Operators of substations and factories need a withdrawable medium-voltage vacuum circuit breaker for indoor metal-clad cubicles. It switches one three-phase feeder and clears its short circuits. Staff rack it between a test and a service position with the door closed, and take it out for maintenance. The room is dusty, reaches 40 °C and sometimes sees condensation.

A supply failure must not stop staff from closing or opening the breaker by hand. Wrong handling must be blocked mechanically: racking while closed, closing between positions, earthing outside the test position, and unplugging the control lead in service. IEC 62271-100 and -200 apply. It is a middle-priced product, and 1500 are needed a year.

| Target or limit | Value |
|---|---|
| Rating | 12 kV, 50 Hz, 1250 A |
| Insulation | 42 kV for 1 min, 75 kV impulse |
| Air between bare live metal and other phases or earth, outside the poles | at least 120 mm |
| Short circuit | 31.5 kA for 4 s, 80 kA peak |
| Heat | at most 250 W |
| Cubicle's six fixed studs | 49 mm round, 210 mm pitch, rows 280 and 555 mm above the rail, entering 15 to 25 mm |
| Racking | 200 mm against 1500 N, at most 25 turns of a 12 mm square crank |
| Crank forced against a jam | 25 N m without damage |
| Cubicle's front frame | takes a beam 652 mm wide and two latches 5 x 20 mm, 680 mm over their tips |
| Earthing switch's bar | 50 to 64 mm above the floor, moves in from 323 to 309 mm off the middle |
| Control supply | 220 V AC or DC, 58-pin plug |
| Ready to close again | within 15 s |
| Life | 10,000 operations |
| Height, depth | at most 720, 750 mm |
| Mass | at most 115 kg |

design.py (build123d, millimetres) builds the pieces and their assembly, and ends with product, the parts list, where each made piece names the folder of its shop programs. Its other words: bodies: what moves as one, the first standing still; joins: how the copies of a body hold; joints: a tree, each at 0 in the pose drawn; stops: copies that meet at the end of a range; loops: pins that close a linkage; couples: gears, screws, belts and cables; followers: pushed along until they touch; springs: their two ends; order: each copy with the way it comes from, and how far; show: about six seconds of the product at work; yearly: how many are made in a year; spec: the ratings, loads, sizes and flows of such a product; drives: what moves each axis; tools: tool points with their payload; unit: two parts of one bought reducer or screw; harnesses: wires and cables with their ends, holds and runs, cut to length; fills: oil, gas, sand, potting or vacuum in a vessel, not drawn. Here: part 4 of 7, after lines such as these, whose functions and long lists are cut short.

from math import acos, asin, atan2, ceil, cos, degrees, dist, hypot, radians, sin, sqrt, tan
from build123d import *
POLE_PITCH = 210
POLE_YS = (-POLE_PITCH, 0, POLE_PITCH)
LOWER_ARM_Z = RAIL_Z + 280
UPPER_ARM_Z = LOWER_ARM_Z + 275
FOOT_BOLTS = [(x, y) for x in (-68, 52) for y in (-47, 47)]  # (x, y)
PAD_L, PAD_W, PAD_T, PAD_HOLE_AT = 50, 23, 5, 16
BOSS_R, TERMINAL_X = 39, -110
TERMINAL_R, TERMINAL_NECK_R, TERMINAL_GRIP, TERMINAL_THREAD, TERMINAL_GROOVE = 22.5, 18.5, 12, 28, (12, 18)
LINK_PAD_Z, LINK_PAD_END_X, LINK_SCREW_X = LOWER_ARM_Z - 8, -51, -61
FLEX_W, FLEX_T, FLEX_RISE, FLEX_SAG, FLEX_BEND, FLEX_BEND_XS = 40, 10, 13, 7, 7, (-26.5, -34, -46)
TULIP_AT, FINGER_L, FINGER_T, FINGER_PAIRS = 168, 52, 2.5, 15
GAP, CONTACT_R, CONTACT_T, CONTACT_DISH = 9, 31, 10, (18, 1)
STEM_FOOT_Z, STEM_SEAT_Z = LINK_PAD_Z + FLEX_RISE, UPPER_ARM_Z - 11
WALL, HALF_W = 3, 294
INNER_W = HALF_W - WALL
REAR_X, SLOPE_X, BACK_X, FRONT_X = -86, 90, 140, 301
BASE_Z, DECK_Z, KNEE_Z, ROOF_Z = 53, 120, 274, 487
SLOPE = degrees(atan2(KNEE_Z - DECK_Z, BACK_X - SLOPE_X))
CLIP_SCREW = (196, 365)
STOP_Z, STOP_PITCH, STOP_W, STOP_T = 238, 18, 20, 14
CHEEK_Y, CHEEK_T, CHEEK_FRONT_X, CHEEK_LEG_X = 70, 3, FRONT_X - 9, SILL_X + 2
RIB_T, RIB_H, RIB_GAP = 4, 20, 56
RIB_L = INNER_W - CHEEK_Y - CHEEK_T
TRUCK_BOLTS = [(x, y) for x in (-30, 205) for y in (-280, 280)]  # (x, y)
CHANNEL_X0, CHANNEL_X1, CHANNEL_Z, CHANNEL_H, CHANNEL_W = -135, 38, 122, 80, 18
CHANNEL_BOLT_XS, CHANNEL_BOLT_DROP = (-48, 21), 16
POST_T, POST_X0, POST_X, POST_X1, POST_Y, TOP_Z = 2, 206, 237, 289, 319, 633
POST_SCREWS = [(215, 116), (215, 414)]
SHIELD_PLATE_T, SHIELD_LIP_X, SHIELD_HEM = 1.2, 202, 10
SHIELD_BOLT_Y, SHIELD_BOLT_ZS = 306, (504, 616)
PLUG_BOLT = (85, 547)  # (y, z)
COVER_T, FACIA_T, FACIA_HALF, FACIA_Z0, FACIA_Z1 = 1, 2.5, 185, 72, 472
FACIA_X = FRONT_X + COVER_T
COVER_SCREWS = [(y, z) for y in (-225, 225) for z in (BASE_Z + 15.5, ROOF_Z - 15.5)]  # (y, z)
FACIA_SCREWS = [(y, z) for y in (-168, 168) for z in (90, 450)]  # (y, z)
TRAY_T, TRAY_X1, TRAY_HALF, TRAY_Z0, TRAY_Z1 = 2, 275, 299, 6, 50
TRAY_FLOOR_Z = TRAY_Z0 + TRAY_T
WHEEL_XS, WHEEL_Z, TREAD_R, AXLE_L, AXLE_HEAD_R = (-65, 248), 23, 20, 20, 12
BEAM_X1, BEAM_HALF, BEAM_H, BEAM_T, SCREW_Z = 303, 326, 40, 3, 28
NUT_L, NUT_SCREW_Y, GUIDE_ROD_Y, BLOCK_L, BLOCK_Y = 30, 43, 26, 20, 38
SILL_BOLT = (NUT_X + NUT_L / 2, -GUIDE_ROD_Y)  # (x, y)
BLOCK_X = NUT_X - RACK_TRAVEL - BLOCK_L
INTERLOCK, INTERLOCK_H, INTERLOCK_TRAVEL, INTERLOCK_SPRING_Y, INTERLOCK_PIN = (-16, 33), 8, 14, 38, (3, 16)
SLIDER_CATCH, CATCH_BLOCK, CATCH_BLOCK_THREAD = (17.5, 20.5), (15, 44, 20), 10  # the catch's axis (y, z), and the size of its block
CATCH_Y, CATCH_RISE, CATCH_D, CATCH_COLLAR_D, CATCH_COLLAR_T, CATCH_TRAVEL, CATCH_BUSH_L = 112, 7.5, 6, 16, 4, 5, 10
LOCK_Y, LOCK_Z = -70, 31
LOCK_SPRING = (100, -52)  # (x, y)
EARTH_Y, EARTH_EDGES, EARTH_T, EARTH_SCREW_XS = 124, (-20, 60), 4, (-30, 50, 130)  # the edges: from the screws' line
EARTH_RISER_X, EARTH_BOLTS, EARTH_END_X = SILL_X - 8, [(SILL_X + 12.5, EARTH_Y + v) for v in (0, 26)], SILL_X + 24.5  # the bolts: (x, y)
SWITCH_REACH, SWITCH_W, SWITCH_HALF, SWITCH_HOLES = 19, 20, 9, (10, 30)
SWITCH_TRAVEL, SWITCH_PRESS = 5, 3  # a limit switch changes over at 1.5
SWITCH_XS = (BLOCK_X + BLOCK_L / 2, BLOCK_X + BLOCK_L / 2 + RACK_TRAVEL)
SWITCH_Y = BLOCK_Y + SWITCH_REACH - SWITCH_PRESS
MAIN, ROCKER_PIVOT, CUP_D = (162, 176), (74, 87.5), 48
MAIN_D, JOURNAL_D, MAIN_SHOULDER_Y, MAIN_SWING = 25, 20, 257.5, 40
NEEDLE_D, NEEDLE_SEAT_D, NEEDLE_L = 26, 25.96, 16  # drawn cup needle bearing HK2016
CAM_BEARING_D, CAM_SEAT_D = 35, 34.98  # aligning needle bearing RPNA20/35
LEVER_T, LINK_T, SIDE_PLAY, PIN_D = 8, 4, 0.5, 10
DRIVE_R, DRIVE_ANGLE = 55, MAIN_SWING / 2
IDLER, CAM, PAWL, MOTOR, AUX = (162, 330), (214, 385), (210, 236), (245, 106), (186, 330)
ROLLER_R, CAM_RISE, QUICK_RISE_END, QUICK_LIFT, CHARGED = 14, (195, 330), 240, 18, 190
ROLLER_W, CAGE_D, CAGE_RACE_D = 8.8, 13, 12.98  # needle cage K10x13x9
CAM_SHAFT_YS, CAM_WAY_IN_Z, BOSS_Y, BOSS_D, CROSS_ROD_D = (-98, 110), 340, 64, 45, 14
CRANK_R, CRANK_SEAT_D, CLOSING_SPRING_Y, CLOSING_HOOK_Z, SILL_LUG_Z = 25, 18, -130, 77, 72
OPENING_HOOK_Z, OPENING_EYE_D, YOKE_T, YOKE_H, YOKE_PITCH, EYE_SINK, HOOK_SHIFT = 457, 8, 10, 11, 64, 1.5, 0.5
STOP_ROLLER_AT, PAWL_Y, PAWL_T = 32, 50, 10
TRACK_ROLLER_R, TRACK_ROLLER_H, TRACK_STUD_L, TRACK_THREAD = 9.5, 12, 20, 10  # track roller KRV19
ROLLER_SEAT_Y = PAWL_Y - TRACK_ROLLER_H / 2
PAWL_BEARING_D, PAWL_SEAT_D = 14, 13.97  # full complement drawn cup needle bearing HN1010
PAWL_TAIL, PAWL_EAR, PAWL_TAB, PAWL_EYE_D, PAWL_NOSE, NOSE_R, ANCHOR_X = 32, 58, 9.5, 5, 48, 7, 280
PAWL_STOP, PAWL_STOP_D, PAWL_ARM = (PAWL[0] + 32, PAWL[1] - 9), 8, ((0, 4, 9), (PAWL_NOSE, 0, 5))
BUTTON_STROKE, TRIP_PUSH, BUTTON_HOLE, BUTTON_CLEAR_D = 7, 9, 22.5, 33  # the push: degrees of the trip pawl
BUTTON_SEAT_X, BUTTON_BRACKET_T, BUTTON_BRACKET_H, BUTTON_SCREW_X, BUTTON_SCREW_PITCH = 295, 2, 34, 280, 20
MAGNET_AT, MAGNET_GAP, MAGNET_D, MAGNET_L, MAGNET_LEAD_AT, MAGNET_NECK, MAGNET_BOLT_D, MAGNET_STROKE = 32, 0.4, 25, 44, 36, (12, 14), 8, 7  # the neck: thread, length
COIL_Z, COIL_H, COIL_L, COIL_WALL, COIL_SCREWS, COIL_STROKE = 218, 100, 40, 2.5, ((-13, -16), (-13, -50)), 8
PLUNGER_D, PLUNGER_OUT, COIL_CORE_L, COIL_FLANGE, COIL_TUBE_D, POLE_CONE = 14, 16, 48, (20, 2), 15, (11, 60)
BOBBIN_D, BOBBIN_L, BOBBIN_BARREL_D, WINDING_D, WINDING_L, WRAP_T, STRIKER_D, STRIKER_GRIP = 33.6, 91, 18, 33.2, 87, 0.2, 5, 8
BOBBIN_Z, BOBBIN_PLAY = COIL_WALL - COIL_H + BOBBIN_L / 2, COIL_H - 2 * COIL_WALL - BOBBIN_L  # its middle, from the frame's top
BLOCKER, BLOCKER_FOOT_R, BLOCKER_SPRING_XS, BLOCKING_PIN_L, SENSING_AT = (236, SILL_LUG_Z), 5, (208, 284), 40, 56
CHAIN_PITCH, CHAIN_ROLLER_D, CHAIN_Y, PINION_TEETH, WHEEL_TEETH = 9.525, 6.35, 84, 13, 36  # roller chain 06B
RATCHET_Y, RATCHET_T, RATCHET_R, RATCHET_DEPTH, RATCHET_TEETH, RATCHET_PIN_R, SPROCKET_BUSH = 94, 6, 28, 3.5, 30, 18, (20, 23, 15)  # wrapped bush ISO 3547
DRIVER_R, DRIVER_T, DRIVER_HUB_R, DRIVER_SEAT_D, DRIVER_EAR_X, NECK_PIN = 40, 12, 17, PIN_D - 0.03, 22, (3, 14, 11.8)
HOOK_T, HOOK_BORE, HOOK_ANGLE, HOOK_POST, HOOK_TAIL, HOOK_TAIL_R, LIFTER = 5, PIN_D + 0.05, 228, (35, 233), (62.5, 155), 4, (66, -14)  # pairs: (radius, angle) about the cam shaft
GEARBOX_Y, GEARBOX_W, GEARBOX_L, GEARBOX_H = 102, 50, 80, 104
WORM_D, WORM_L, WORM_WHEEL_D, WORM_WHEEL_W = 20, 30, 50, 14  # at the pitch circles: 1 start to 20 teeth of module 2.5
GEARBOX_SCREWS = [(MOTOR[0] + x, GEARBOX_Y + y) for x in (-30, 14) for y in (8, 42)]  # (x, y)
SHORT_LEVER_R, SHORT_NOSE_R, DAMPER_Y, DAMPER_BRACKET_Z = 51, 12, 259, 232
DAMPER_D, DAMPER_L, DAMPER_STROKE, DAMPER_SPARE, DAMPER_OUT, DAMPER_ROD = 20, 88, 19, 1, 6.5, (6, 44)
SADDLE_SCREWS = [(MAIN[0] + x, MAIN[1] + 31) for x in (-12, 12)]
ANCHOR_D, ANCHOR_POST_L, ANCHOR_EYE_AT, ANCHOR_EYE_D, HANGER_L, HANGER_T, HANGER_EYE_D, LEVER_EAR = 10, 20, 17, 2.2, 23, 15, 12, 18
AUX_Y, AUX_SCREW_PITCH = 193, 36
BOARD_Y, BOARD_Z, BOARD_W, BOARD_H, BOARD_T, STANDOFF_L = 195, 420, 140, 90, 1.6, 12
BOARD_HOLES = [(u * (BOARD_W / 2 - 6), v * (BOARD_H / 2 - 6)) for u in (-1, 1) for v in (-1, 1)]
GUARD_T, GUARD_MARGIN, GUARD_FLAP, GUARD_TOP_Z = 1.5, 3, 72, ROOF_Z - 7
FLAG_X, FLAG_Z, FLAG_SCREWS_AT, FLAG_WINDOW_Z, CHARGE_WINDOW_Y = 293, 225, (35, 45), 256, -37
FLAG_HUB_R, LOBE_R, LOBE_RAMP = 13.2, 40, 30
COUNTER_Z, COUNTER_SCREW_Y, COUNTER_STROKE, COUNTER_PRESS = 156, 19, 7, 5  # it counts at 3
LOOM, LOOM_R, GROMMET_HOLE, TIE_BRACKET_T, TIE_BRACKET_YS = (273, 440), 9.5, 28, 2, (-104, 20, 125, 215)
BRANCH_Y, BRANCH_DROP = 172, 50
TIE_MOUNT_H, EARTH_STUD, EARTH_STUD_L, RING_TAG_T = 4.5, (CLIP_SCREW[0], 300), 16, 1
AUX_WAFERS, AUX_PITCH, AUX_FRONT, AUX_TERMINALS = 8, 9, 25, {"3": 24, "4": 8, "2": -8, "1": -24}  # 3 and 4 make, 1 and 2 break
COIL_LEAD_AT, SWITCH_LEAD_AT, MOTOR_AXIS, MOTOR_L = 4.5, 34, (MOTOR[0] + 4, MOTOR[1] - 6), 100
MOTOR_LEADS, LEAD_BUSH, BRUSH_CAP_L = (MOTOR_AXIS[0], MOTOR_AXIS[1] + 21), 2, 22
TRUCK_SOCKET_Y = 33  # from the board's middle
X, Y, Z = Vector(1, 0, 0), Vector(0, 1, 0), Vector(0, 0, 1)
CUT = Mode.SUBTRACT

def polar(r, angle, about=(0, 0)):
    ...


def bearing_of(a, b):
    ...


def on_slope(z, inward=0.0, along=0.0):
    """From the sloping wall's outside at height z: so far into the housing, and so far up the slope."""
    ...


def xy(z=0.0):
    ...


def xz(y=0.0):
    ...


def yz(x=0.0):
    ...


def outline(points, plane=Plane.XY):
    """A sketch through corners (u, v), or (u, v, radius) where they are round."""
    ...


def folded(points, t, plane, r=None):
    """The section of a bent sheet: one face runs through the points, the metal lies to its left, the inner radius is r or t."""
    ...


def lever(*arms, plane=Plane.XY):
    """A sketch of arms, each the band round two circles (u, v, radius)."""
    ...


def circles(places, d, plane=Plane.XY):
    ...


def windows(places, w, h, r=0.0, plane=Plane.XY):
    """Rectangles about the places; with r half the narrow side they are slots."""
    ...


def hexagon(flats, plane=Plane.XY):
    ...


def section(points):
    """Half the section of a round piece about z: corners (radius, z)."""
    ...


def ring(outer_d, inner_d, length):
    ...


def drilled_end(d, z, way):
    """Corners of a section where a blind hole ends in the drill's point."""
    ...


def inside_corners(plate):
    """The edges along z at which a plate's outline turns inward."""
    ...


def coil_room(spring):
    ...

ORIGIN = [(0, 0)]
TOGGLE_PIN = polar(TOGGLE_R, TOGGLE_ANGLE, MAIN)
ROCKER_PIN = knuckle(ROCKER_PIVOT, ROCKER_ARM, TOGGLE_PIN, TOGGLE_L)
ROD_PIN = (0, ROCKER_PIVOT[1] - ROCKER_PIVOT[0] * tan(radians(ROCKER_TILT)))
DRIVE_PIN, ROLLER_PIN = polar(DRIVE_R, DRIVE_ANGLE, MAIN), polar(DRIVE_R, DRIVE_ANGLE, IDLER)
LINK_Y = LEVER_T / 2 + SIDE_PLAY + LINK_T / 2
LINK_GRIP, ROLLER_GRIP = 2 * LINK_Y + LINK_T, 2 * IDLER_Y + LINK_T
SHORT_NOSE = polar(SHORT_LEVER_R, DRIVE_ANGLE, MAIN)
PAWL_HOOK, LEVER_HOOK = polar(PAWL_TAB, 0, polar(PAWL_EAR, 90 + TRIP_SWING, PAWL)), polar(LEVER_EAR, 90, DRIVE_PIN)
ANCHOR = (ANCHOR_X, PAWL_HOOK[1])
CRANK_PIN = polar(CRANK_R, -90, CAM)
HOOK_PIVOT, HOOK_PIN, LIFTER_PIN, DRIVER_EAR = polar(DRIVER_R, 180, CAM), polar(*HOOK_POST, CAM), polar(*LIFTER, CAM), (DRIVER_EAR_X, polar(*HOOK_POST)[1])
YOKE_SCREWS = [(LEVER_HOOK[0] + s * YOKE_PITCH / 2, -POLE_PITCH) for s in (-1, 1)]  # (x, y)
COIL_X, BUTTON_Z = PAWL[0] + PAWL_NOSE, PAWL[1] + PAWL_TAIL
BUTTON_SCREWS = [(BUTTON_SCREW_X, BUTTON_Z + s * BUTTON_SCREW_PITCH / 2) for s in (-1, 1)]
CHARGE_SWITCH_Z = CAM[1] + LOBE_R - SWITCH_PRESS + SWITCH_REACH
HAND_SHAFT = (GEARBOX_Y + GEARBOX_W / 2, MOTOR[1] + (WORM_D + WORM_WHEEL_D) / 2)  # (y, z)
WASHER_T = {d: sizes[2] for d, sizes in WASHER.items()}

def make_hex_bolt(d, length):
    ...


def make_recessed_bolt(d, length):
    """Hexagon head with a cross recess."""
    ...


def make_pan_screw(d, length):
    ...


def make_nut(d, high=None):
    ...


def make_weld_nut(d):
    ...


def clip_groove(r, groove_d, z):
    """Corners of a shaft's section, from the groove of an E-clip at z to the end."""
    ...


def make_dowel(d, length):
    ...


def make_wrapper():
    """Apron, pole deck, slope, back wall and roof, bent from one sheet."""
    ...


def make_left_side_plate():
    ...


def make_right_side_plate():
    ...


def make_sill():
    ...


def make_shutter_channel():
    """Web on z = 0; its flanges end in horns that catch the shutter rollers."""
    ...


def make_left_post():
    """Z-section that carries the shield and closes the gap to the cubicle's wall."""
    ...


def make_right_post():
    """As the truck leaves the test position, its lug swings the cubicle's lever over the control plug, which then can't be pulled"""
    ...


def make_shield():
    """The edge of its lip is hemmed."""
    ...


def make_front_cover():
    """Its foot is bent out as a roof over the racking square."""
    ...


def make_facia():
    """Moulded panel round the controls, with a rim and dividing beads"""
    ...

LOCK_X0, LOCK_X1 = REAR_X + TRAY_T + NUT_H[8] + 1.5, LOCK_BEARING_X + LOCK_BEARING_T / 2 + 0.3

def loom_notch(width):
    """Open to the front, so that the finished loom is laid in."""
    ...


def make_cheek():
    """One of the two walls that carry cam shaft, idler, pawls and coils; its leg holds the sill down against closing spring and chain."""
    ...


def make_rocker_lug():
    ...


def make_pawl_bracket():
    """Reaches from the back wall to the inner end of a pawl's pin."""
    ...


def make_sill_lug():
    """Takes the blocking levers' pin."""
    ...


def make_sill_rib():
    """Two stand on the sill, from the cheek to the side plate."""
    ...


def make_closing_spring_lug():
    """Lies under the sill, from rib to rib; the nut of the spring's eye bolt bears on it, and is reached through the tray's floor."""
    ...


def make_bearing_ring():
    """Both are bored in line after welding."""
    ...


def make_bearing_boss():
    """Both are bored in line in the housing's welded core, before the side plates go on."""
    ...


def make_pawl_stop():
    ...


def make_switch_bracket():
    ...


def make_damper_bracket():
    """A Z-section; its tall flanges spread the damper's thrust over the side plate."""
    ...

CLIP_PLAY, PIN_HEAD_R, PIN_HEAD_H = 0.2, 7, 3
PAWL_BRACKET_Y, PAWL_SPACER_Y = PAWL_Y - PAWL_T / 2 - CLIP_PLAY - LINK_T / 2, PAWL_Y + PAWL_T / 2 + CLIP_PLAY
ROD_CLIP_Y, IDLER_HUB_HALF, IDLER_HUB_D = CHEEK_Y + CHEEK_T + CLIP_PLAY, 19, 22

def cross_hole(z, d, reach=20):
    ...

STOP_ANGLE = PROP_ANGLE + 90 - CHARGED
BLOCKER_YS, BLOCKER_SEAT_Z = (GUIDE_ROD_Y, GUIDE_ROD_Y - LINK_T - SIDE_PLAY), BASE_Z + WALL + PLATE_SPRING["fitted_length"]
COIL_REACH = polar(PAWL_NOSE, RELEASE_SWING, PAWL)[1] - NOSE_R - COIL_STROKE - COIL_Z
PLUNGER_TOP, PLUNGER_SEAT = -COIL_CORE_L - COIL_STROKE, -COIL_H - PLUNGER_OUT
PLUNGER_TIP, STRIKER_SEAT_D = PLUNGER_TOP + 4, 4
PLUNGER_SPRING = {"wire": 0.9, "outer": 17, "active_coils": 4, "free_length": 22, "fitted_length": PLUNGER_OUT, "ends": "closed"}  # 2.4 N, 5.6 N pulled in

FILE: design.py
def make_coil_plunger():
    r, (flange_d, flange_t), (cone_d, cone) = PLUNGER_D / 2 - 0.08, COIL_FLANGE, POLE_CONE
    floor, tip_r = PLUNGER_TIP - STRIKER_GRIP - 0.5, cone_d / 2 - (PLUNGER_TIP - PLUNGER_TOP) * tan(radians(cone / 2))
    socket = [(STRIKER_SEAT_D / 2, PLUNGER_TIP), (STRIKER_SEAT_D / 2, floor), (STRIKER_SEAT_D / 2 - 0.1, floor)] + drilled_end(STRIKER_SEAT_D - 0.2, floor - 1, -1)
    with BuildPart() as part:
        revolve(section([(0, PLUNGER_SEAT - flange_t), (flange_d / 2 - 0.5, PLUNGER_SEAT - flange_t), (flange_d / 2, PLUNGER_SEAT - flange_t + 0.5), (flange_d / 2, PLUNGER_SEAT),
                         (r, PLUNGER_SEAT), (r, PLUNGER_TOP - 0.3), (r - 0.3, PLUNGER_TOP), (cone_d / 2, PLUNGER_TOP), (tip_r, PLUNGER_TIP)] + socket))
    return part.part


def make_striker():
    """Brass, so that it carries no flux; at rest its clip lies on the core."""
    r, seat, end = STRIKER_D / 2, STRIKER_SEAT_D / 2 + 0.015, PLUNGER_TIP - STRIKER_GRIP
    with BuildPart() as part:
        revolve(section([(0, end), (seat - 0.5, end), (seat, end + 0.5), (seat, PLUNGER_TIP), (r, PLUNGER_TIP), *clip_groove(r, 4, COIL_FLANGE[1])[:4],
                         (r, COIL_REACH - 0.5), (r - 0.5, COIL_REACH), (0, COIL_REACH)]))
    return part.part


def make_plunger_spring():
    return coil_room(PLUNGER_SPRING)


def pitch_radius(teeth):
    return CHAIN_PITCH / 2 / sin(radians(180 / teeth))


TOOTH_SEAT_R, TOOTH_FLANK = CHAIN_ROLLER_D / 2 + 0.05, 24  # ISO 606
TOOTH_W, OUTPUT_D, PINION_PIN_AT = 5.2, 14, -9


def sprocket_section(teeth, bore_d, hub_d, hub_from, hub_to):
    """The teeth taper toward their tips, to find the chain."""
    tip, half = pitch_radius(teeth) + 2.5, TOOTH_W / 2
    rim = [(hub_d / 2, -half), (tip - 3, -half), (tip, 0.8 - half), (tip, half - 0.8), (tip - 3, half)]
    front = [(hub_d / 2, half), (hub_d / 2, hub_to, 0.5)] if hub_to > half else []
    return [(bore_d / 2, hub_from), (hub_d / 2, hub_from, 0.5), *rim, *front, (bore_d / 2 + 0.5, hub_to), (bore_d / 2, hub_to - 1)]


CHAIN_WHEEL = (WHEEL_TEETH, SPROCKET_BUSH[1], 70, CHAIN_Y - RATCHET_Y + RATCHET_T / 2, CHAIN_Y - BOSS_Y - NEEDLE_L - SIDE_PLAY)
CHAIN_PINION = (PINION_TEETH, OUTPUT_D, 26, -13, TOOTH_W / 2)
RATCHET_PINS = [polar(RATCHET_PIN_R, 120 * k) for k in range(3)]


def sprocket(teeth, *hub):
    r = pitch_radius(teeth)
    gap = lever(((r, 0, TOOTH_SEAT_R), (r + 6, 0, TOOTH_SEAT_R + 6 * sin(radians(TOOTH_FLANK)))))
    with BuildPart() as part:
        revolve(section(sprocket_section(teeth, *hub)))
        with BuildSketch():
            with PolarLocations(0, teeth):
                add(gap)
        extrude(amount=TOOTH_W, both=True, mode=CUT)
    return part.part


def make_chain_wheel():
    """Runs loose on the cam shaft; the ratchet wheel is pinned to its hub, whose face also keeps the driving pawl on its pin."""
    toothed = sprocket(*CHAIN_WHEEL)
    with BuildPart() as part:
        add(toothed)
        with Locations(RATCHET_PINS):
            Hole(2)
    return part.part


def make_ratchet_wheel():
    """The teeth are undercut, so that the load draws the pawl in."""
    tooth = [(RATCHET_R, -2, 0.3), (RATCHET_R, 0, 0.3), (RATCHET_R - RATCHET_DEPTH, -1, 0.8)]  # (radius, angle, round)
    with BuildPart() as part:
        extrude(outline([(*polar(r, angle + 360 * k / RATCHET_TEETH), bend) for k in range(RATCHET_TEETH) for r, angle, bend in tooth]), RATCHET_T / 2, both=True)
        Hole(SPROCKET_BUSH[1] / 2 + 0.1)
        with Locations(RATCHET_PINS):
            Hole(2)
    return part.part


def pawl_carrier_blank():
    with BuildPart() as part:
        extrude(lever(((0, 0, DRIVER_HUB_R), (-DRIVER_R, 0, 11)), ((0, 0, 7), (*DRIVER_EAR, ANCHOR_D / 2))), DRIVER_T / 2, both=True)
    return part.part


def make_pawl_carrier():
    """Pinned on the cam shaft's end; it carries the driving pawl and the post of its spring."""
    blank = pawl_carrier_blank()
    with BuildPart() as part:
        add(blank)
        Hole(JOURNAL_D / 2)
        with Locations((-DRIVER_R, 0)):
            Hole(DRIVER_SEAT_D / 2)
        extrude(circles(ORIGIN, 6, xz()), JOURNAL_D, both=True, mode=CUT)
        extrude(circles([(DRIVER_EAR[1], 0)], 4, yz(DRIVER_EAR_X)), ANCHOR_D, both=True, mode=CUT)
    return part.part


def make_driving_pawl():
    """The ratchet wheel pulls it, and the cam shaft with it. Past the spring's dead centre its tail runs onto a pin in the cheek, which lifts the hook clear
    and holds it so until the breaker closes: motor and hand crank then run idle. The tail outweighs the hook, so that spinning does not throw it out. Drawn about the cam shaft."""
    root, pivot = RATCHET_R - RATCHET_DEPTH, (-DRIVER_R, 0)
    hook = [(RATCHET_R + 4, -40, 0), (RATCHET_R + 1.5, -14, 20), (RATCHET_R + 1.5, 0.75, 1.1), (root + 0.15, -0.55, 0.8), (RATCHET_R + 0.1, 10, 1), (35, 15, 3), (41, 7, 6), (43, -20, 20), (46, -44, 0)]
    with BuildPart() as part:
        extrude(outline([(*polar(r, HOOK_ANGLE + angle), bend) for r, angle, bend in hook]), HOOK_T / 2, both=True)
        extrude(lever(((*pivot, 10.5), (*polar(46, 158), 11.5)), ((*polar(46, 158), 11.5), (*polar(*HOOK_TAIL), HOOK_TAIL_R))), HOOK_T / 2, both=True)
        fillet(inside_corners(part.part), 1)
        with Locations(pivot):
            Hole(HOOK_BORE / 2)
        with Locations(polar(*HOOK_POST)):
            Hole(NECK_PIN[0] / 2)
    return part.part


def make_chain_pinion():
    toothed = sprocket(*CHAIN_PINION)
    with BuildPart() as part:
        add(toothed)
        cross_hole(PINION_PIN_AT, 4)
    return part.part


def chain_rollers():
    """Round the wheel, down to the pinion, round it and up again."""
    way, spread = bearing_of(CAM, MOTOR), degrees(acos((pitch_radius(WHEEL_TEETH) - pitch_radius(PINION_TEETH)) / dist(CAM, MOTOR)))

    def seated(centre, teeth, start, end):
        return [polar(pitch_radius(teeth), 360 * k / teeth, centre) for k in range(round(start * teeth / 360), round(end * teeth / 360) + 1)]

    def strand(a, b):
        links = round(dist(a, b) / CHAIN_PITCH)
        return [polar(dist(a, b) * k / links, bearing_of(a, b), a) for k in range(1, links)]

    wheel, pinion = seated(CAM, WHEEL_TEETH, way + spread, way + 360 - spread), seated(MOTOR, PINION_TEETH, way - spread, way + spread)
    return wheel + strand(wheel[-1], pinion[0]) + pinion + strand(pinion[-1], wheel[0])


def make_chain():
    """Rollers and pins, with inner and outer plates in turn."""
    rollers = chain_rollers()
    links = [((*a, 4.1), (*b, 4.1)) for a, b in zip(rollers, rollers[1:] + rollers[:1])]
    with BuildPart() as part:
        extrude(circles(rollers, CHAIN_ROLLER_D), 2.9, both=True)
        for first, z, t in ((0, 2.9, 1.3), (1, 4.3, 1)):
            extrude([lever(link, plane=xy(side_z)).face() for link in links[first::2] for side_z in (z, -z - t)], t, dir=Z)
        extrude(circles(rollers, 3.3), 6.5, both=True)
    return part.part


def make_switch_crank():
    with BuildPart() as part:
        extrude(lever(((0, 0, 11), (dist(AUX, ROLLER_PIN), 0, 10))), LEVER_T / 2, both=True)
        extrude(windows(ORIGIN, 8.1, 8.1), LEVER_T, both=True, mode=CUT)
        with Locations((dist(AUX, ROLLER_PIN), 0)):
            Hole(PIN_D / 2)
    return part.part


FLAG_T, FLAG_Y = 1.5, -LINK_GRIP / 2


def make_position_flag():
    """Rides on the drive link behind the window; its arm works the counter."""
    root_x, outer_y = DRIVE_PIN[0] - 8, FLAG_Y - FLAG_T
    face = [(FLAG_Y + FLAG_T, FLAG_Z), (14, FLAG_Z), (14, FLAG_Z + 78, 2), (-14, FLAG_Z + 78, 2), (-14, FLAG_Z + 23), (FLAG_Y + FLAG_T, FLAG_Z + 23)]
    with BuildPart() as part:
        extrude(folded([(root_x, outer_y), (FLAG_X, outer_y), (FLAG_X, 0)], FLAG_T, xy(FLAG_Z)), 20, dir=Z)
        extrude(outline(face, yz(FLAG_X)), FLAG_T, dir=-X)
        extrude(circles([(DRIVE_PIN[0], DRIVE_PIN[1] + v) for v in FLAG_SCREWS_AT], 4.5, xz(FLAG_Y)), FLAG_T, dir=-Y, mode=CUT)
    return part.part


FLAG_PARTING_Z, FLAG_PIN_AT = -3, 2


def charge_flag_hub(inset=0.0, z=FLAG_PARTING_Z):
    """Drawn as it stands when charged, with the lobe up and its ramp leading."""
    r, top, brow = FLAG_HUB_R - inset, LOBE_R - inset, 1.5
    corners = [(-r, -r, r), (r, -r, r), (r, top, 6 - inset), (brow, top, 4 - inset), (-r, top - (r + brow) * tan(radians(LOBE_RAMP)), 6 - inset)]
    return outline(corners, xy(z).rotated((0, 0, -CHARGED)))


def charge_flag_cores():
    """The bore, and the hollow of the lobe."""
    with BuildPart(mode=Mode.PRIVATE) as part:
        extrude(charge_flag_hub(2.8, 12.5), -18.5, taper=0.6)
        extrude(circles(ORIGIN, JOURNAL_D + 5.5, xy(12.5)), -18.5, taper=-0.6, mode=CUT)
        extrude(circles(ORIGIN, JOURNAL_D + 0.5, xy(12.5)), -18.5, taper=0.6)
    return part.part


def charge_flag_moulding():
    rim, t, end, cores = 66, 3, -26, charge_flag_cores()
    hub = charge_flag_hub()
    with BuildPart() as part:
        with BuildSketch(Plane.XZ.rotated((0, 0, -CHARGED - 12))):
            add(outline([(11, FLAG_PARTING_Z - t), (rim - t, FLAG_PARTING_Z - t, 1), (rim - t + 0.4, end), (rim - 0.4, end), (rim, FLAG_PARTING_Z), (11, FLAG_PARTING_Z)]))
        revolve(revolution_arc=24)
        draft([f for f in part.faces().filter_by(GeomType.PLANE) if abs(f.normal_at().Z) < 0.01], xy(FLAG_PARTING_Z), -1)
        extrude(hub, 15.5, taper=1)
        extrude(hub, -t, taper=1)
        add(cores, mode=CUT)
    return part.part


def make_charge_flag():
    """Its lobe works the charge switch 6 degrees past the spring's dead centre; once charged, its rim stands behind the window."""
    moulding = charge_flag_moulding()
    with BuildPart() as part:
        add(moulding)
        cross_hole(FLAG_PIN_AT, 4, 16)
    return part.part


def hooked(wire, outer, coils, free_inside, ends):
    """The free length is given inside the hooks, where they bear. The coiler measures to the middle of the hooks' wire, one wire more, and there lie the ends."""
    return {"wire": wire, "outer": outer, "active_coils": coils, "free_length": free_inside + wire, "fitted_length": dist(*ends), "ends": "hooks"}


# A curved hook bears on both ends of its eye's near edge; the middle of its wire then lies at that of the eye, or HOOK_SHIFT short of it
PAWL_SPRING_X = ANCHOR_X + ANCHOR_D / 2 - ANCHOR_EYE_AT
PAWL_SPRING_ENDS = [PAWL_HOOK, (PAWL_SPRING_X, ANCHOR[1])]

CLOSING_SPRING_ENDS = [(CAM[0], z) for z in (CLOSING_HOOK_Z, CRANK_PIN[1] - HANGER_L)]
OPENING_SPRING_ENDS = [(LEVER_HOOK[0], z) for z in (LEVER_HOOK[1] + HOOK_SHIFT, OPENING_HOOK_Z - HOOK_SHIFT)]
HOOK_SPRING_ENDS = [(x, HOOK_PIN[1]) for x in (HOOK_PIN[0] - 1.3, CAM[0] + DRIVER_EAR_X + ANCHOR_D / 2 - ANCHOR_EYE_AT)]
# Closing and opening spring are of oil-tempered SiCr wire, shot peened, with no initial tension; their hooks bear 900 and 1000 MPa, 55% of the wire's strength
CLOSING_SPRING = hooked(10, 62, 16, 238, CLOSING_SPRING_ENDS)  # fitted 249.5 inside the hooks: 520 N, 2790 N charged, 83 J
OPENING_SPRING = hooked(6, 49, 19, 180, OPENING_SPRING_ENDS)  # fitted 236.5 inside the hooks: 490 N, 860 N closed
TRIP_SPRING = hooked(1.4, 18, 10, 35, PAWL_SPRING_ENDS)  # 11 N latched, 22 N tripped
PAWL_SPRING = hooked(1.4, 18, 14, 47, PAWL_SPRING_ENDS)  # 8 N
HOOK_SPRING = hooked(0.6, 6, 18, 21, HOOK_SPRING_ENDS)  # 5 N, 8 N lifted


def make_closing_spring():
    return coil_room(CLOSING_SPRING)


def make_opening_spring():
    return coil_room(OPENING_SPRING)


def make_trip_spring():
    return coil_room(TRIP_SPRING)


def make_pawl_spring():
    return coil_room(PAWL_SPRING)


def make_ratchet_spring():
    """Its first hook goes round the necked pin."""
    room = coil_room(HOOK_SPRING)
    with BuildPart() as part:
        add(room)
        extrude(windows(ORIGIN, NECK_PIN[0], 2 * NECK_PIN[0], NECK_PIN[0] / 2, xz()), HOOK_SPRING["outer"], both=True, mode=CUT)
    return part.part


def tie_bracket(z):
    """Its foot is welded under the roof; the loom is tied to the bridge under its slot, at the height z."""
    top, foot = ROOF_Z - WALL - z, 18
    with BuildPart() as part:
        extrude(outline([(-10, -6, 4), (10, -6, 4), (10, top - foot), (-10, top - foot)]), TIE_BRACKET_T, dir=Z)
        extrude(folded([(top, TIE_BRACKET_T - foot), (top, TIE_BRACKET_T), (top - foot, TIE_BRACKET_T)], TIE_BRACKET_T, yz()), 10, both=True)
        extrude(windows([(0, 9)], 10, 6, 3), TIE_BRACKET_T, dir=Z, mode=CUT)
    return part.part


def make_tie_bracket():
    return tie_bracket(LOOM[1])


def make_branch_bracket():
    return tie_bracket(LOOM[1] - BRANCH_DROP)


def make_board_guard():
    """Lines the back wall behind the board; its flap keeps fingers and the crane's hook in the lifting hole from 220 V."""
    wall, foot, (near, far) = BACK_X + WALL, BOARD_Z - BOARD_H / 2 - GUARD_MARGIN, (BOARD_Y + s * (BOARD_W / 2 + GUARD_MARGIN) for s in (-1, 1))
    with BuildPart() as part:
        extrude(folded([(wall + GUARD_FLAP, far), (wall, far), (wall, near)], GUARD_T, xy(foot), 2), GUARD_TOP_Z - foot, dir=Z)
        extrude(circles([(BOARD_Y + u, BOARD_Z + v) for u, v in BOARD_HOLES], 7.5, yz(wall)), GUARD_T, dir=X, mode=CUT)
    return part.part


def make_control_board():
    """Carries the three rectifiers, the anti-pumping relay, the closing coil's freewheel diode and the terminals."""
    with BuildPart() as part:
        extrude(windows(ORIGIN, BOARD_W, BOARD_H, 3), BOARD_T, dir=Z)
        with Locations(BOARD_HOLES):
            Hole(2.15)
    return part.part


# ================================================================ Bought units


def make_needle_bearing():
    return ring(NEEDLE_D, JOURNAL_D, NEEDLE_L)


def make_pawl_bearing():
    return ring(PAWL_BEARING_D, PIN_D, PAWL_T)


def make_roller_cage():
    return ring(CAGE_D, PIN_D, ROLLER_W)


def make_cam_bearing():
    """Its outer ring swivels in a sleeve, and follows the shaft as the closing spring bends it."""
    return ring(CAM_BEARING_D, JOURNAL_D, NEEDLE_L)


def make_sprocket_bush():
    bore, across, length = SPROCKET_BUSH
    return ring(across, bore, length)


def make_bobbin_washer():
    """A wave spring round the guide tube: it holds the bobbin down, and takes up the 1.3 by which a frame's tube may be off either way."""
    return ring(20, COIL_TUBE_D + 0.4, BOBBIN_PLAY)


def make_neck_pin():
    """DIN 1469; a spring's hook lies in its neck."""
    d, length, neck = NECK_PIN
    with BuildPart() as part:
        add(make_dowel(d, length))
        revolve(circles([(d / 2, neck)], 1, Plane.XZ), mode=CUT)
    return part.part


def make_standoff():
    return ring(7.1, 4, STANDOFF_L)


def make_grommet():
    """U-shaped; it slides into the cheek's notch."""
    with BuildPart() as part:
        extrude(loom_notch(GROMMET_HOLE + 6), CHEEK_T / 2 + 2.5, both=True)
        extrude(loom_notch(GROMMET_HOLE + 8), CHEEK_T / 2, both=True, mode=CUT)
        extrude(loom_notch(GROMMET_HOLE), CHEEK_T / 2, both=True)
        extrude(loom_notch(GROMMET_HOLE - 5), CHEEK_T + 3, both=True, mode=CUT)
    return part.part


def make_tie_mount():
    """The wires run along x."""
    with BuildPart() as part:
        extrude(windows(ORIGIN, 19, 19, 2), 1.5, dir=Z)
        extrude(windows(ORIGIN, 10, 5), TIE_MOUNT_H, dir=Z)
        extrude(windows([(0, 2.4)], 5, 1.8, plane=xz()), 3, both=True, mode=CUT)
    return part.part


def make_spring_post():
    with BuildPart() as part:
        add(make_dowel(4, ANCHOR_POST_L))
        extrude(circles([(0, ANCHOR_EYE_AT)], ANCHOR_EYE_D, yz()), 3, both=True, mode=CUT)
    return part.part


def make_earth_stud():
    with BuildPart() as part:
        revolve(section([(0, 0), (7, 0), (7, 3), (3, 3), (3, EARTH_STUD_L - 0.5), (2.5, EARTH_STUD_L), (0, EARTH_STUD_L)]))
    return part.part


def make_track_roller():
    """The stud's shoulder is on z = 0; stud and ring are drawn as one"""
    r, top = TRACK_ROLLER_R, TRACK_ROLLER_H
    with BuildPart() as part:
        revolve(section([(0, -TRACK_STUD_L), (4, -TRACK_STUD_L), (4, 0), (7.5, 0), (7.5, 0.5), (r, 0.5), (r, top - 0.5), (7.5, top - 0.5), (7.5, top), (0, top)]))
        extrude(hexagon(4, xy(top)), 4, dir=-Z, mode=CUT)
    return part.part


def make_gearmotor_case():
    floor = BASE_Z + WALL
    with BuildPart() as part:
        extrude(outline([(MOTOR[0] - GEARBOX_L / 2, floor), (MOTOR[0] + GEARBOX_L / 2, floor), (MOTOR[0] + GEARBOX_L / 2, floor + GEARBOX_H, 14), (MOTOR[0] - GEARBOX_L / 2, floor + GEARBOX_H, 14)], xz(GEARBOX_Y)), GEARBOX_W, dir=Y)
        for d, length in ((66, 8), (60, MOTOR_L - BRUSH_CAP_L)):
            extrude(circles([MOTOR_AXIS], d, xz(GEARBOX_Y + GEARBOX_W)), length, dir=Y)
        extrude(circles([HAND_SHAFT], 24, yz(MOTOR[0] + GEARBOX_L / 2 - 5)), 10, taper=3)
        extrude(windows([(HAND_SHAFT[0] + v, floor + 30) for v in (-15, 0, 15)], 11, 28, 3, yz(MOTOR[0] + GEARBOX_L / 2)), 4, dir=-X, mode=CUT)
        extrude(circles([MOTOR], OUTPUT_D + 0.06, xz(GEARBOX_Y)), 40.2, dir=Y, mode=CUT)
        extrude(circles([HAND_SHAFT], 10.06, yz(MOTOR[0] - 20.2)), GEARBOX_L, dir=X, mode=CUT)
        extrude(circles([MOTOR], WORM_WHEEL_D + 8, xz(HAND_SHAFT[0])), WORM_WHEEL_W / 2 + 0.2, both=True, mode=CUT)
        extrude(circles([HAND_SHAFT], WORM_D + 8, yz(MOTOR[0])), WORM_L / 2 + 0.2, both=True, mode=CUT)
        extrude(circles(GEARBOX_SCREWS, 6, xy(floor)), 12, dir=Z, mode=CUT)
    return part.part


def make_brush_cap():
    """The motor's end, with its bearing, two brush holders and the leads' bush."""
    end = GEARBOX_Y + GEARBOX_W + MOTOR_L
    with BuildPart() as part:
        extrude(circles([MOTOR_AXIS], 61, xz(end)), BRUSH_CAP_L, dir=-Y)
        fillet(part.edges().sort_by(Axis.Y)[-1], 3)
        extrude(circles([MOTOR_AXIS], 24, xz(end)), 6, dir=Y)
        extrude(circles([MOTOR_LEADS], 9, xz(end)), LEAD_BUSH, dir=Y)
        extrude(circles([(end - BRUSH_CAP_L / 2, MOTOR_AXIS[1])], 13, yz(MOTOR_AXIS[0])), 35, both=True)
    return part.part


def make_gearmotor_shaft():
    """The chain's plane is z = 0; worm and wheel are drawn without teeth"""
    with BuildPart() as part:
        extrude(circles(ORIGIN, OUTPUT_D, xy(4)), GEARBOX_Y + 44 - CHAIN_Y, dir=-Z)
        extrude(circles(ORIGIN, WORM_WHEEL_D - 0.4, xy(CHAIN_Y - HAND_SHAFT[0])), WORM_WHEEL_W / 2, both=True)
        cross_hole(PINION_PIN_AT, 4)
    return part.part


def make_hand_shaft():
    """The worm's free end, behind the cover, is a round claw: the charging crank's cross pin drives its steep faces, and if the motor starts, its ramps throw the crank out."""
    length = FRONT_X - MOTOR[0] + 20
    with BuildPart() as part:
        revolve(section([(0, 0), (5, 0), (5, length - 10), (8, length - 10), (8, length), (4, length), (4, length - 8), (0, length - 8)]))
        extrude(circles(ORIGIN, WORM_D, xy(length - FRONT_X + MOTOR[0])), WORM_L / 2, both=True)
        for s in (-1, 1):
            extrude(outline([(2 * s, length), (2 * s, length - 4), (-s, length - 4), (-7 * s, length)], xz()), 8, dir=s * Y, mode=CUT)
    return part.part


def make_plunger(d, inside, reach):
    """The moving pin of a switch or counter; the mouth of its case is z = 0."""
    with BuildPart() as part:
        revolve(section([(0, -inside), (d / 2, -inside), (d / 2, reach, 0.3 * d), (0, reach)]))
    return part.part


def make_switch_case():
    with BuildPart() as part:
        extrude(windows(ORIGIN, SWITCH_W, 2 * SWITCH_HALF, 2), 40, dir=-Z)
        extrude(circles(ORIGIN, 12), 8, dir=Z)
        extrude(windows([(0, -SWITCH_LEAD_AT)], 14, 8, 2, yz(SWITCH_W / 2)), LEAD_BUSH, dir=X)
        extrude(circles(ORIGIN, 8.1, xy(8)), 10 + SWITCH_TRAVEL, dir=-Z, mode=CUT)
        extrude(circles([(0, -v) for v in SWITCH_HOLES], 4, xz(SWITCH_HALF)), 8, dir=-Y, mode=CUT)
    return part.part


BUTTON_X = FACIA_X + FACIA_T


def make_button_body():
    """22 mm device; the facia's face is z = 0."""
    with BuildPart() as part:
        revolve(section([(4.05, -30), (11, -30), (11, 0), (15, 0), (15, 6), (13, 8), (9.6, 8), (9.6, 1 - BUTTON_STROKE), (4.05, 1 - BUTTON_STROKE)]))
    return part.part


def make_button_rod(swing):
    """Cut to turn its pawl so far; that is 2.2 or more of the stroke beyond the latch's release."""
    tip = polar(PAWL_TAIL, 90 + swing, PAWL)[0] + NOSE_R + BUTTON_STROKE - BUTTON_X
    with BuildPart() as part:
        revolve(section([(0, tip), (3, tip), (4, tip + 1), (4, 1), (9.5, 1), (9.5, 8), (8.5, 9), (0, 9)]))
    return part.part


def make_magnet_case():
    """Until the control plug feeds it, its bolt stands over the closing pawl, and its contact breaks the closing circuit.
    Its neck has play in the cheek, and is set to the pawl with a gauge. The shoulder is z = 0."""
    (neck_d, neck_l), bore = MAGNET_NECK, MAGNET_BOLT_D / 2 + 0.03
    with BuildPart() as part:
        revolve(section([(0, -MAGNET_L), (MAGNET_D / 2, -MAGNET_L, 2), (MAGNET_D / 2, 0, 0.5), (neck_d / 2, 0), (neck_d / 2, neck_l), (bore, neck_l),
                         (bore, -neck_l - MAGNET_STROKE), (0, -neck_l - MAGNET_STROKE)]))
        extrude(circles([(0, -MAGNET_LEAD_AT)], 10, xz()), MAGNET_D / 2 + LEAD_BUSH, dir=Y)
    return part.part


def make_magnet_bolt():
    """Drawn in, it clears the pawl's face by 1."""
    inside, reach, r = MAGNET_NECK[1], CHEEK_Y + CHEEK_T - PAWL_Y - PAWL_T / 2 - 1 + MAGNET_STROKE, MAGNET_BOLT_D / 2
    with BuildPart() as part:
        revolve(section([(0, -inside), (r, -inside), (r, reach - 1), (r - 0.5, reach), (0, reach)]))
    return part.part


DAMPER_X, DAMPER_Z = (SHORT_NOSE[0] + MAIN[0] + SHORT_LEVER_R) / 2, SHORT_NOSE[1] + TRACK_ROLLER_R + 0.02 + DAMPER_OUT


def make_damper_case():
    """The roller runs free through the wipe, and meets the rod once the contacts have parted; the orifices then shut one by one.
    Set on test for a mean opening speed of 1.1 m/s, it takes 38 J with 3.2 kN at most, and leaves the stops 1.4 J at 0.5 m/s. Its mouth is z = 0."""
    bore, deep = DAMPER_ROD[0] / 2 + 0.05, DAMPER_ROD[1] - DAMPER_OUT + DAMPER_SPARE
    with BuildPart() as part:
        revolve(section([(0, deep), (bore, deep), (bore, 0), (DAMPER_D / 2, 0), (DAMPER_D / 2, DAMPER_L - 8), (8, DAMPER_L - 8), (8, DAMPER_L), (0, DAMPER_L)]))
    return part.part


AUX_SHAFT_L = POLE_PITCH - LEVER_T / 2 - AUX_Y
AUX_WAFER_ZS = [-AUX_PITCH * (k + 1.5) for k in range(AUX_WAFERS)]


def make_aux_switch_case():
    """Eight wafers of two contacts each, behind the mounting face z = 0."""
    with BuildPart() as part:
        extrude(windows(ORIGIN, 44, 48, 4), 82, dir=-Z)
        for z in AUX_WAFER_ZS:
            extrude(windows(ORIGIN, 2 * AUX_FRONT, 62, 2, xy(z)), 3.5, both=True)
        extrude(circles([(v, z) for v in AUX_TERMINALS.values() for z in AUX_WAFER_ZS], 3.5, yz(AUX_FRONT)), 8, dir=-X, mode=CUT)
        extrude(circles(ORIGIN, 12.06), 30.2, dir=-Z, mode=CUT)
        extrude(circles([(0, s * AUX_SCREW_PITCH / 2) for s in (-1, 1)], 4), 8, dir=-Z, mode=CUT)
    return part.part


def make_aux_switch_shaft():
    with BuildPart() as part:
        extrude(circles(ORIGIN, 12, xy(-30)), 30 + AUX_SHAFT_L, dir=Z)
        extrude(windows(ORIGIN, 8, 8), AUX_SHAFT_L + LEVER_T - 0.5, dir=Z)
        extrude(circles(ORIGIN, 5, xy(AUX_SHAFT_L + LEVER_T)), 12, dir=-Z, mode=CUT)
    return part.part


COUNTER_X, COUNTER_TOP_Z = FRONT_X - 20, COUNTER_Z + 14
FLAG_DROP = 2 * DRIVE_R * sin(radians(DRIVE_ANGLE))


def make_counter_case():
    with BuildPart() as part:
        extrude(windows([(0, COUNTER_Z)], 2 * COUNTER_SCREW_Y + 7, 2 * (COUNTER_TOP_Z - COUNTER_Z), 3, yz(FRONT_X)), 28, dir=-X)
        extrude(circles([(COUNTER_X, FLAG_Y)], 6.1, xy(COUNTER_TOP_Z)), 15 + COUNTER_STROKE, dir=-Z, mode=CUT)
        extrude(circles([(s * COUNTER_SCREW_Y, COUNTER_Z) for s in (-1, 1)], 4, yz(FRONT_X)), 8, dir=-X, mode=CUT)
    return part.part


# ================================================================ Assembly

SIDES = (-1, 1)


def at(x, y, z, way=Z, across=None):
    """A place whose z runs along way, and whose x runs across."""
    return Location(Plane((x, y, z), x_dir=across or (Y if abs(way.X) > 0.5 else X), z_dir=way))


def side(point, y, angle=0.0):
    """A plate seen from -y, turned about its pivot."""
    return at(point[0], y, point[1], -Y) * Rot(0, 0, angle)


def lifted(places, by):
    return [place * Pos(0, 0, by) for place in places]


def in_poles(*places):
    return [Pos(0, y, 0) * place for y in POLE_YS for place in places]


def up(z):
    return Pos(0, 0, z)


def down(z):
    return at(0, 0, z, -Z)


def placed(piece, places):
    return [place * piece for place in places]


def pin_at(point, y, way=1, grip=LINK_GRIP):
    return at(point[0], y - way * grip / 2, point[1], way * Y, -X)


INWARD = Vector(sin(radians(SLOPE)), 0, -cos(radians(SLOPE)))
ARMS = in_poles(*(at(TERMINAL_X, 0, z, -X) for z in (LOWER_ARM_Z, UPPER_ARM_Z)))
FINGERS = [arm * Rot(0, 0, 360 * (k + 0.5) / FINGER_PAIRS) * at(0, v, TULIP_AT, -Y) for arm in ARMS for k in range(FINGER_PAIRS) for v in (0, FINGER_T)]
CHEEK_OUT = CHEEK_Y + CHEEK_T
COILS = [at(COIL_X, s * PAWL_Y, COIL_Z, Z, s * X) for s in SIDES]
SWITCHES = [at(x, SWITCH_Y, TRAY_FLOOR_Z + SWITCH_HALF, -Y, -X) for x in SWITCH_XS] + [at(CAM[0], SWITCH_HALF - CHEEK_Y, CHARGE_SWITCH_Z, -Z)]
TIE_MOUNTS = [at(COIL_X - 4, s * CHEEK_Y, z, -s * Y, Z) for s in SIDES for z in (270, 350)] + [at(262, INNER_W, z, -Y, Z) for z in (400, 295, 190)]
TIE_MOUNTS += [at(x, y, TRAY_FLOOR_Z) for x, y in ((72, 124), (148, 99))]
TIE_MOUNTS += [at(on_slope(z, WALL)[0], y, on_slope(z, WALL)[1], INWARD, INWARD.cross(Y)) * Rot(0, 0, lean) for y, z, lean in ((118, 134, 0), (180, 186, -70), (245, 240, 0))]
TIE_MOUNTS += [at(BACK_X + WALL, BOARD_Y + TRUCK_SOCKET_Y + 6, 300, X, Z)] + [at(ANCHOR_X, s * CHEEK_Y, 406, -s * Y, Z) for s in SIDES]

if __name__ == "__main__":
    cheeks = [side((0, 0), s * (CHEEK_Y + CHEEK_T / 2)) for s in SIDES]
    pole_bolts = in_poles(*(at(x, y, DECK_Z - WALL - PAD_T, -Z, X if x > 0 else -Y if y > 0 else Y) for x, y in FOOT_BOLTS))
    terminal_screws = in_poles(up(STEM_SEAT_Z + TERMINAL_GRIP))
    link_screws = in_poles(at(LINK_SCREW_X, 0, LINK_PAD_Z - FLEX_T, -Z))
    channel_bolts = [at(x, s * (HALF_W + WALL), CHANNEL_Z - CHANNEL_BOLT_DROP, s * Y) for s in SIDES for x in CHANNEL_BOLT_XS]
    stop_bolts = in_poles(*(at(x, 0, z, -INWARD) for x, z in (on_slope(STOP_Z, 0, s * STOP_PITCH / 2) for s in SIDES)))
    truck_bolts = [at(x, y, TRAY_Z1 - TRAY_T, -Z) for x, y in TRUCK_BOLTS]
    pivot_bolt = [at(REAR_X, LOCK_Y, LOCK_Z, -X)]
    lock_bolt = [at(LOCK_X1, LOCK_Y, LOCK_Z, X)]
    stud_nuts = in_poles(down(STEM_FOOT_Z - FLEX_T))
    rollers = [side(SHORT_NOSE, -ROLLER_SEAT_Y)] + [at(x, y, z, Y) for (x, z), y in ((polar(STOP_ROLLER_AT, STOP_ANGLE, CAM), ROLLER_SEAT_Y), (SHORT_NOSE, DAMPER_Y - TRACK_ROLLER_H / 2))]
    nut_bolts = [at(TRAY_X1, s * NUT_SCREW_Y, SCREW_Z, X) for s in SIDES]
    sill_bolt = [at(*SILL_BOLT, BASE_Z + WALL)]
    coil_screws = [at(COIL_X + x, s * CHEEK_OUT, COIL_Z + z, s * Y) for s in SIDES for x, z in COIL_SCREWS]
    post_screws = [at(x, s * (HALF_W + POST_T), z, s * Y) for s in SIDES for x, z in POST_SCREWS]
    shield_nuts = [at(POST_X - SHIELD_PLATE_T, y, z, -X) for y, z in [(s * SHIELD_BOLT_Y, z) for s in SIDES for z in SHIELD_BOLT_ZS] + [PLUG_BOLT]]
    axles = [at(x, s * TRAY_HALF, WHEEL_Z, s * Y, -s * X) for s in SIDES for x in WHEEL_XS]
    earth_screws = [at(x, EARTH_Y, TRAY_Z0 - EARTH_T, -Z) for x in EARTH_SCREW_XS]
    interlock = at(INTERLOCK[0], 0, INTERLOCK[1], Y, -Z)
    mount_screw = [side(CLIP_SCREW, -HALF_W)]
    crank_screw = [at(AUX[0], POLE_PITCH + LEVER_T / 2, AUX[1], Y)]
    link_pins = [pin_at(point, y) for point in (ROD_PIN, ROCKER_PIVOT, ROCKER_PIN, TOGGLE_PIN) for y in POLE_YS]
    link_pins += [pin_at(DRIVE_PIN, 0, -1), pin_at(DRIVE_PIN, POLE_PITCH), pin_at(ROLLER_PIN, POLE_PITCH, -1)]
    roller_pin = pin_at(ROLLER_PIN, 0, 1, ROLLER_GRIP)
    hanger_bush = at(CRANK_PIN[0], CLOSING_SPRING_Y + HANGER_T / 2, CRANK_PIN[1], -Y, -X)
    rod_clips = [at(IDLER[0], s * y, IDLER[1], s * Y, -X) for y in (ROD_CLIP_Y, IDLER_HUB_HALF + CLIP_PLAY) for s in SIDES]
    rod_clips += [hanger_bush * up(HANGER_T + CLIP_PLAY)]
    pawl_pins = [at(PAWL[0], s * CHEEK_OUT, PAWL[1], -s * Y, -X) for s in SIDES]
    lever_pin = at(BLOCKER[0], BLOCKER_YS[1] - LINK_T / 2, BLOCKER[1], Y, -X)
    catches = [at(0, s * CATCH_Y, SCREW_Z + s * CATCH_RISE, X, -Z) for s in SIDES]
    earthing_catch = at(BLOCK_X, *SLIDER_CATCH, -X, -Z)
    earth_bolts = [at(x, y, BASE_Z - EARTH_T, -Z) for x, y in EARTH_BOLTS]
    yoke_screws = [at(x, y, ROOF_Z) for x, y in YOKE_SCREWS]
    eye_nut = at(CAM[0], CLOSING_SPRING_Y, BASE_Z - LEVER_T, -Z)
    spring_seats = [at(*LOCK_SPRING, TRAY_FLOOR_Z)] + [at(x, y, BASE_Z + WALL) for x, y in zip(BLOCKER_SPRING_XS, BLOCKER_YS)]
    bearing_cups = [at(MAIN[0], s * HALF_W, MAIN[1], -s * Y) for s in SIDES]
    buttons = [at(BUTTON_X, s * PAWL_Y, BUTTON_Z, X) for s in SIDES]
    button_brackets = [at(BUTTON_SEAT_X, s * PAWL_Y, BUTTON_Z, X, s * Y) for s in SIDES]
    bracket_screws = [at(x, s * CHEEK_OUT, z, s * Y) for s in SIDES for x, z in BUTTON_SCREWS]
    earth_stud = at(EARTH_STUD[0], -INNER_W, EARTH_STUD[1], Y)
    saddle_screws = [at(x, s * (CHEEK_OUT + LEVER_T), z, s * Y) for s in SIDES for x, z in SADDLE_SCREWS]
    standoffs = [at(BACK_X, BOARD_Y + u, BOARD_Z + v, X) for u, v in BOARD_HOLES]
    damper = at(DAMPER_X, DAMPER_Y, 0)
    aux_switch = at(AUX[0], AUX_Y, AUX[1], Y)
    aux_angle = bearing_of(AUX, ROLLER_PIN)
    stop_x, stop_z = on_slope(STOP_Z, WALL)
    contact_face = GAP / 2

    assembly = Compound(children=[
        # Housing
        make_wrapper(),  # Wrapper-1
        make_left_side_plate(),  # Left side plate-1
        make_right_side_plate(),  # Right side plate-1
        make_sill(),  # Sill-1
        *placed(make_cheek(), cheeks),  # Cheek
        *placed(make_rocker_lug(), in_poles(*(side((0, 0), s * LINK_Y) for s in SIDES))),  # Rocker lug
        *placed(make_bearing_ring(), [at(MAIN[0], s * INNER_W, MAIN[1], -s * Y, -Z) for s in SIDES]),  # Bearing ring
        *placed(make_bearing_boss(), [at(CAM[0], s * BOSS_Y, CAM[1], s * Y) for s in SIDES]),  # Bearing boss
        *placed(make_pawl_bracket(), [side((0, 0), s * PAWL_BRACKET_Y) for s in SIDES]),  # Pawl bracket
        *placed(make_pawl_stop(), [at(PAWL_STOP[0], s * (CHEEK_OUT + 2), PAWL_STOP[1], -s * Y) for s in SIDES] + [at(LIFTER_PIN[0], CHEEK_Y - 2, LIFTER_PIN[1], Y)]),  # Pawl stop
        side(BLOCKER, GUIDE_ROD_Y + LINK_Y) * make_sill_lug(),  # Sill lug-1
        *placed(make_sill_rib(), [Pos(CAM[0] + s * (RIB_GAP + RIB_T) / 2, RIB_L / 2 - INNER_W, BASE_Z + WALL) for s in SIDES]),  # Sill rib
        Pos(CAM[0], CLOSING_SPRING_Y, BASE_Z - LEVER_T / 2) * make_closing_spring_lug(),  # Closing spring lug-1
        side(AUX, AUX_Y + WALL / 2) * make_switch_bracket(),  # Switch bracket-1
        damper * up(DAMPER_BRACKET_Z) * make_damper_bracket(),  # Damper bracket-1
        *placed(make_tie_bracket(), [at(LOOM[0] + LOOM_R, y, LOOM[1], X) for y in TIE_BRACKET_YS]),  # Tie bracket
        at(LOOM[0] + LOOM_R, BRANCH_Y, LOOM[1] - BRANCH_DROP, X) * make_branch_bracket(),  # Branch bracket-1
        earth_stud * make_earth_stud(),  # Earth stud-1
        *placed(make_weld_nut(8), [at(x, y, BASE_Z + WALL) for x, y in TRUCK_BOLTS] + [bolt * down(-2 * WALL) for bolt in channel_bolts]),  # Weld nut
        *placed(make_weld_nut(6), [screw * down(-POST_T - WALL) for screw in post_screws]),  # Post nut
        *placed(make_weld_nut(5), [at(FRONT_X - WALL, y, z, -X) for y, z in COVER_SCREWS]),  # Cover nut
        *placed(make_weld_nut(10), [at(x, y, BASE_Z + WALL) for x, y in EARTH_BOLTS]),  # Bond nut
        # Guards and control lead
        *placed(make_shutter_channel(), [at(0, s * HALF_W, CHANNEL_Z, s * Y) for s in SIDES]),  # Shutter channel
        *placed(make_recessed_bolt(8, 16), lifted(channel_bolts, WASHER_T[8])),  # Channel bolt
        make_left_post(),  # Left post-1
        make_right_post(),  # Right post-1
        *placed(make_recessed_bolt(6, 12), lifted(post_screws, WASHER_T[6])),  # Post screw
        make_shield(),  # Shield-1
        *placed(make_hex_bolt(6, 16), [at(POST_X + POST_T, s * SHIELD_BOLT_Y, z, X) for s in SIDES for z in SHIELD_BOLT_ZS]),  # Shield bolt
        *placed(make_nut(6), lifted(shield_nuts, WASHER_T[6])),  # Shield nut
        make_front_cover(),  # Front cover-1
        *placed(make_pan_screw(5, 10), [at(FACIA_X, y, z, X) for y, z in COVER_SCREWS]),  # Cover screw
        Pos(FACIA_X, 0, 0) * make_facia(),  # Facia-1
        *placed(make_pan_screw(4, 10), [at(BUTTON_X, y, z, X) for y, z in FACIA_SCREWS + [(s * COUNTER_SCREW_Y, COUNTER_Z) for s in SIDES]]),  # Facia screw
        *placed(make_nut(4), [at(FRONT_X, y, z, -X) for y, z in FACIA_SCREWS]),  # Facia nut
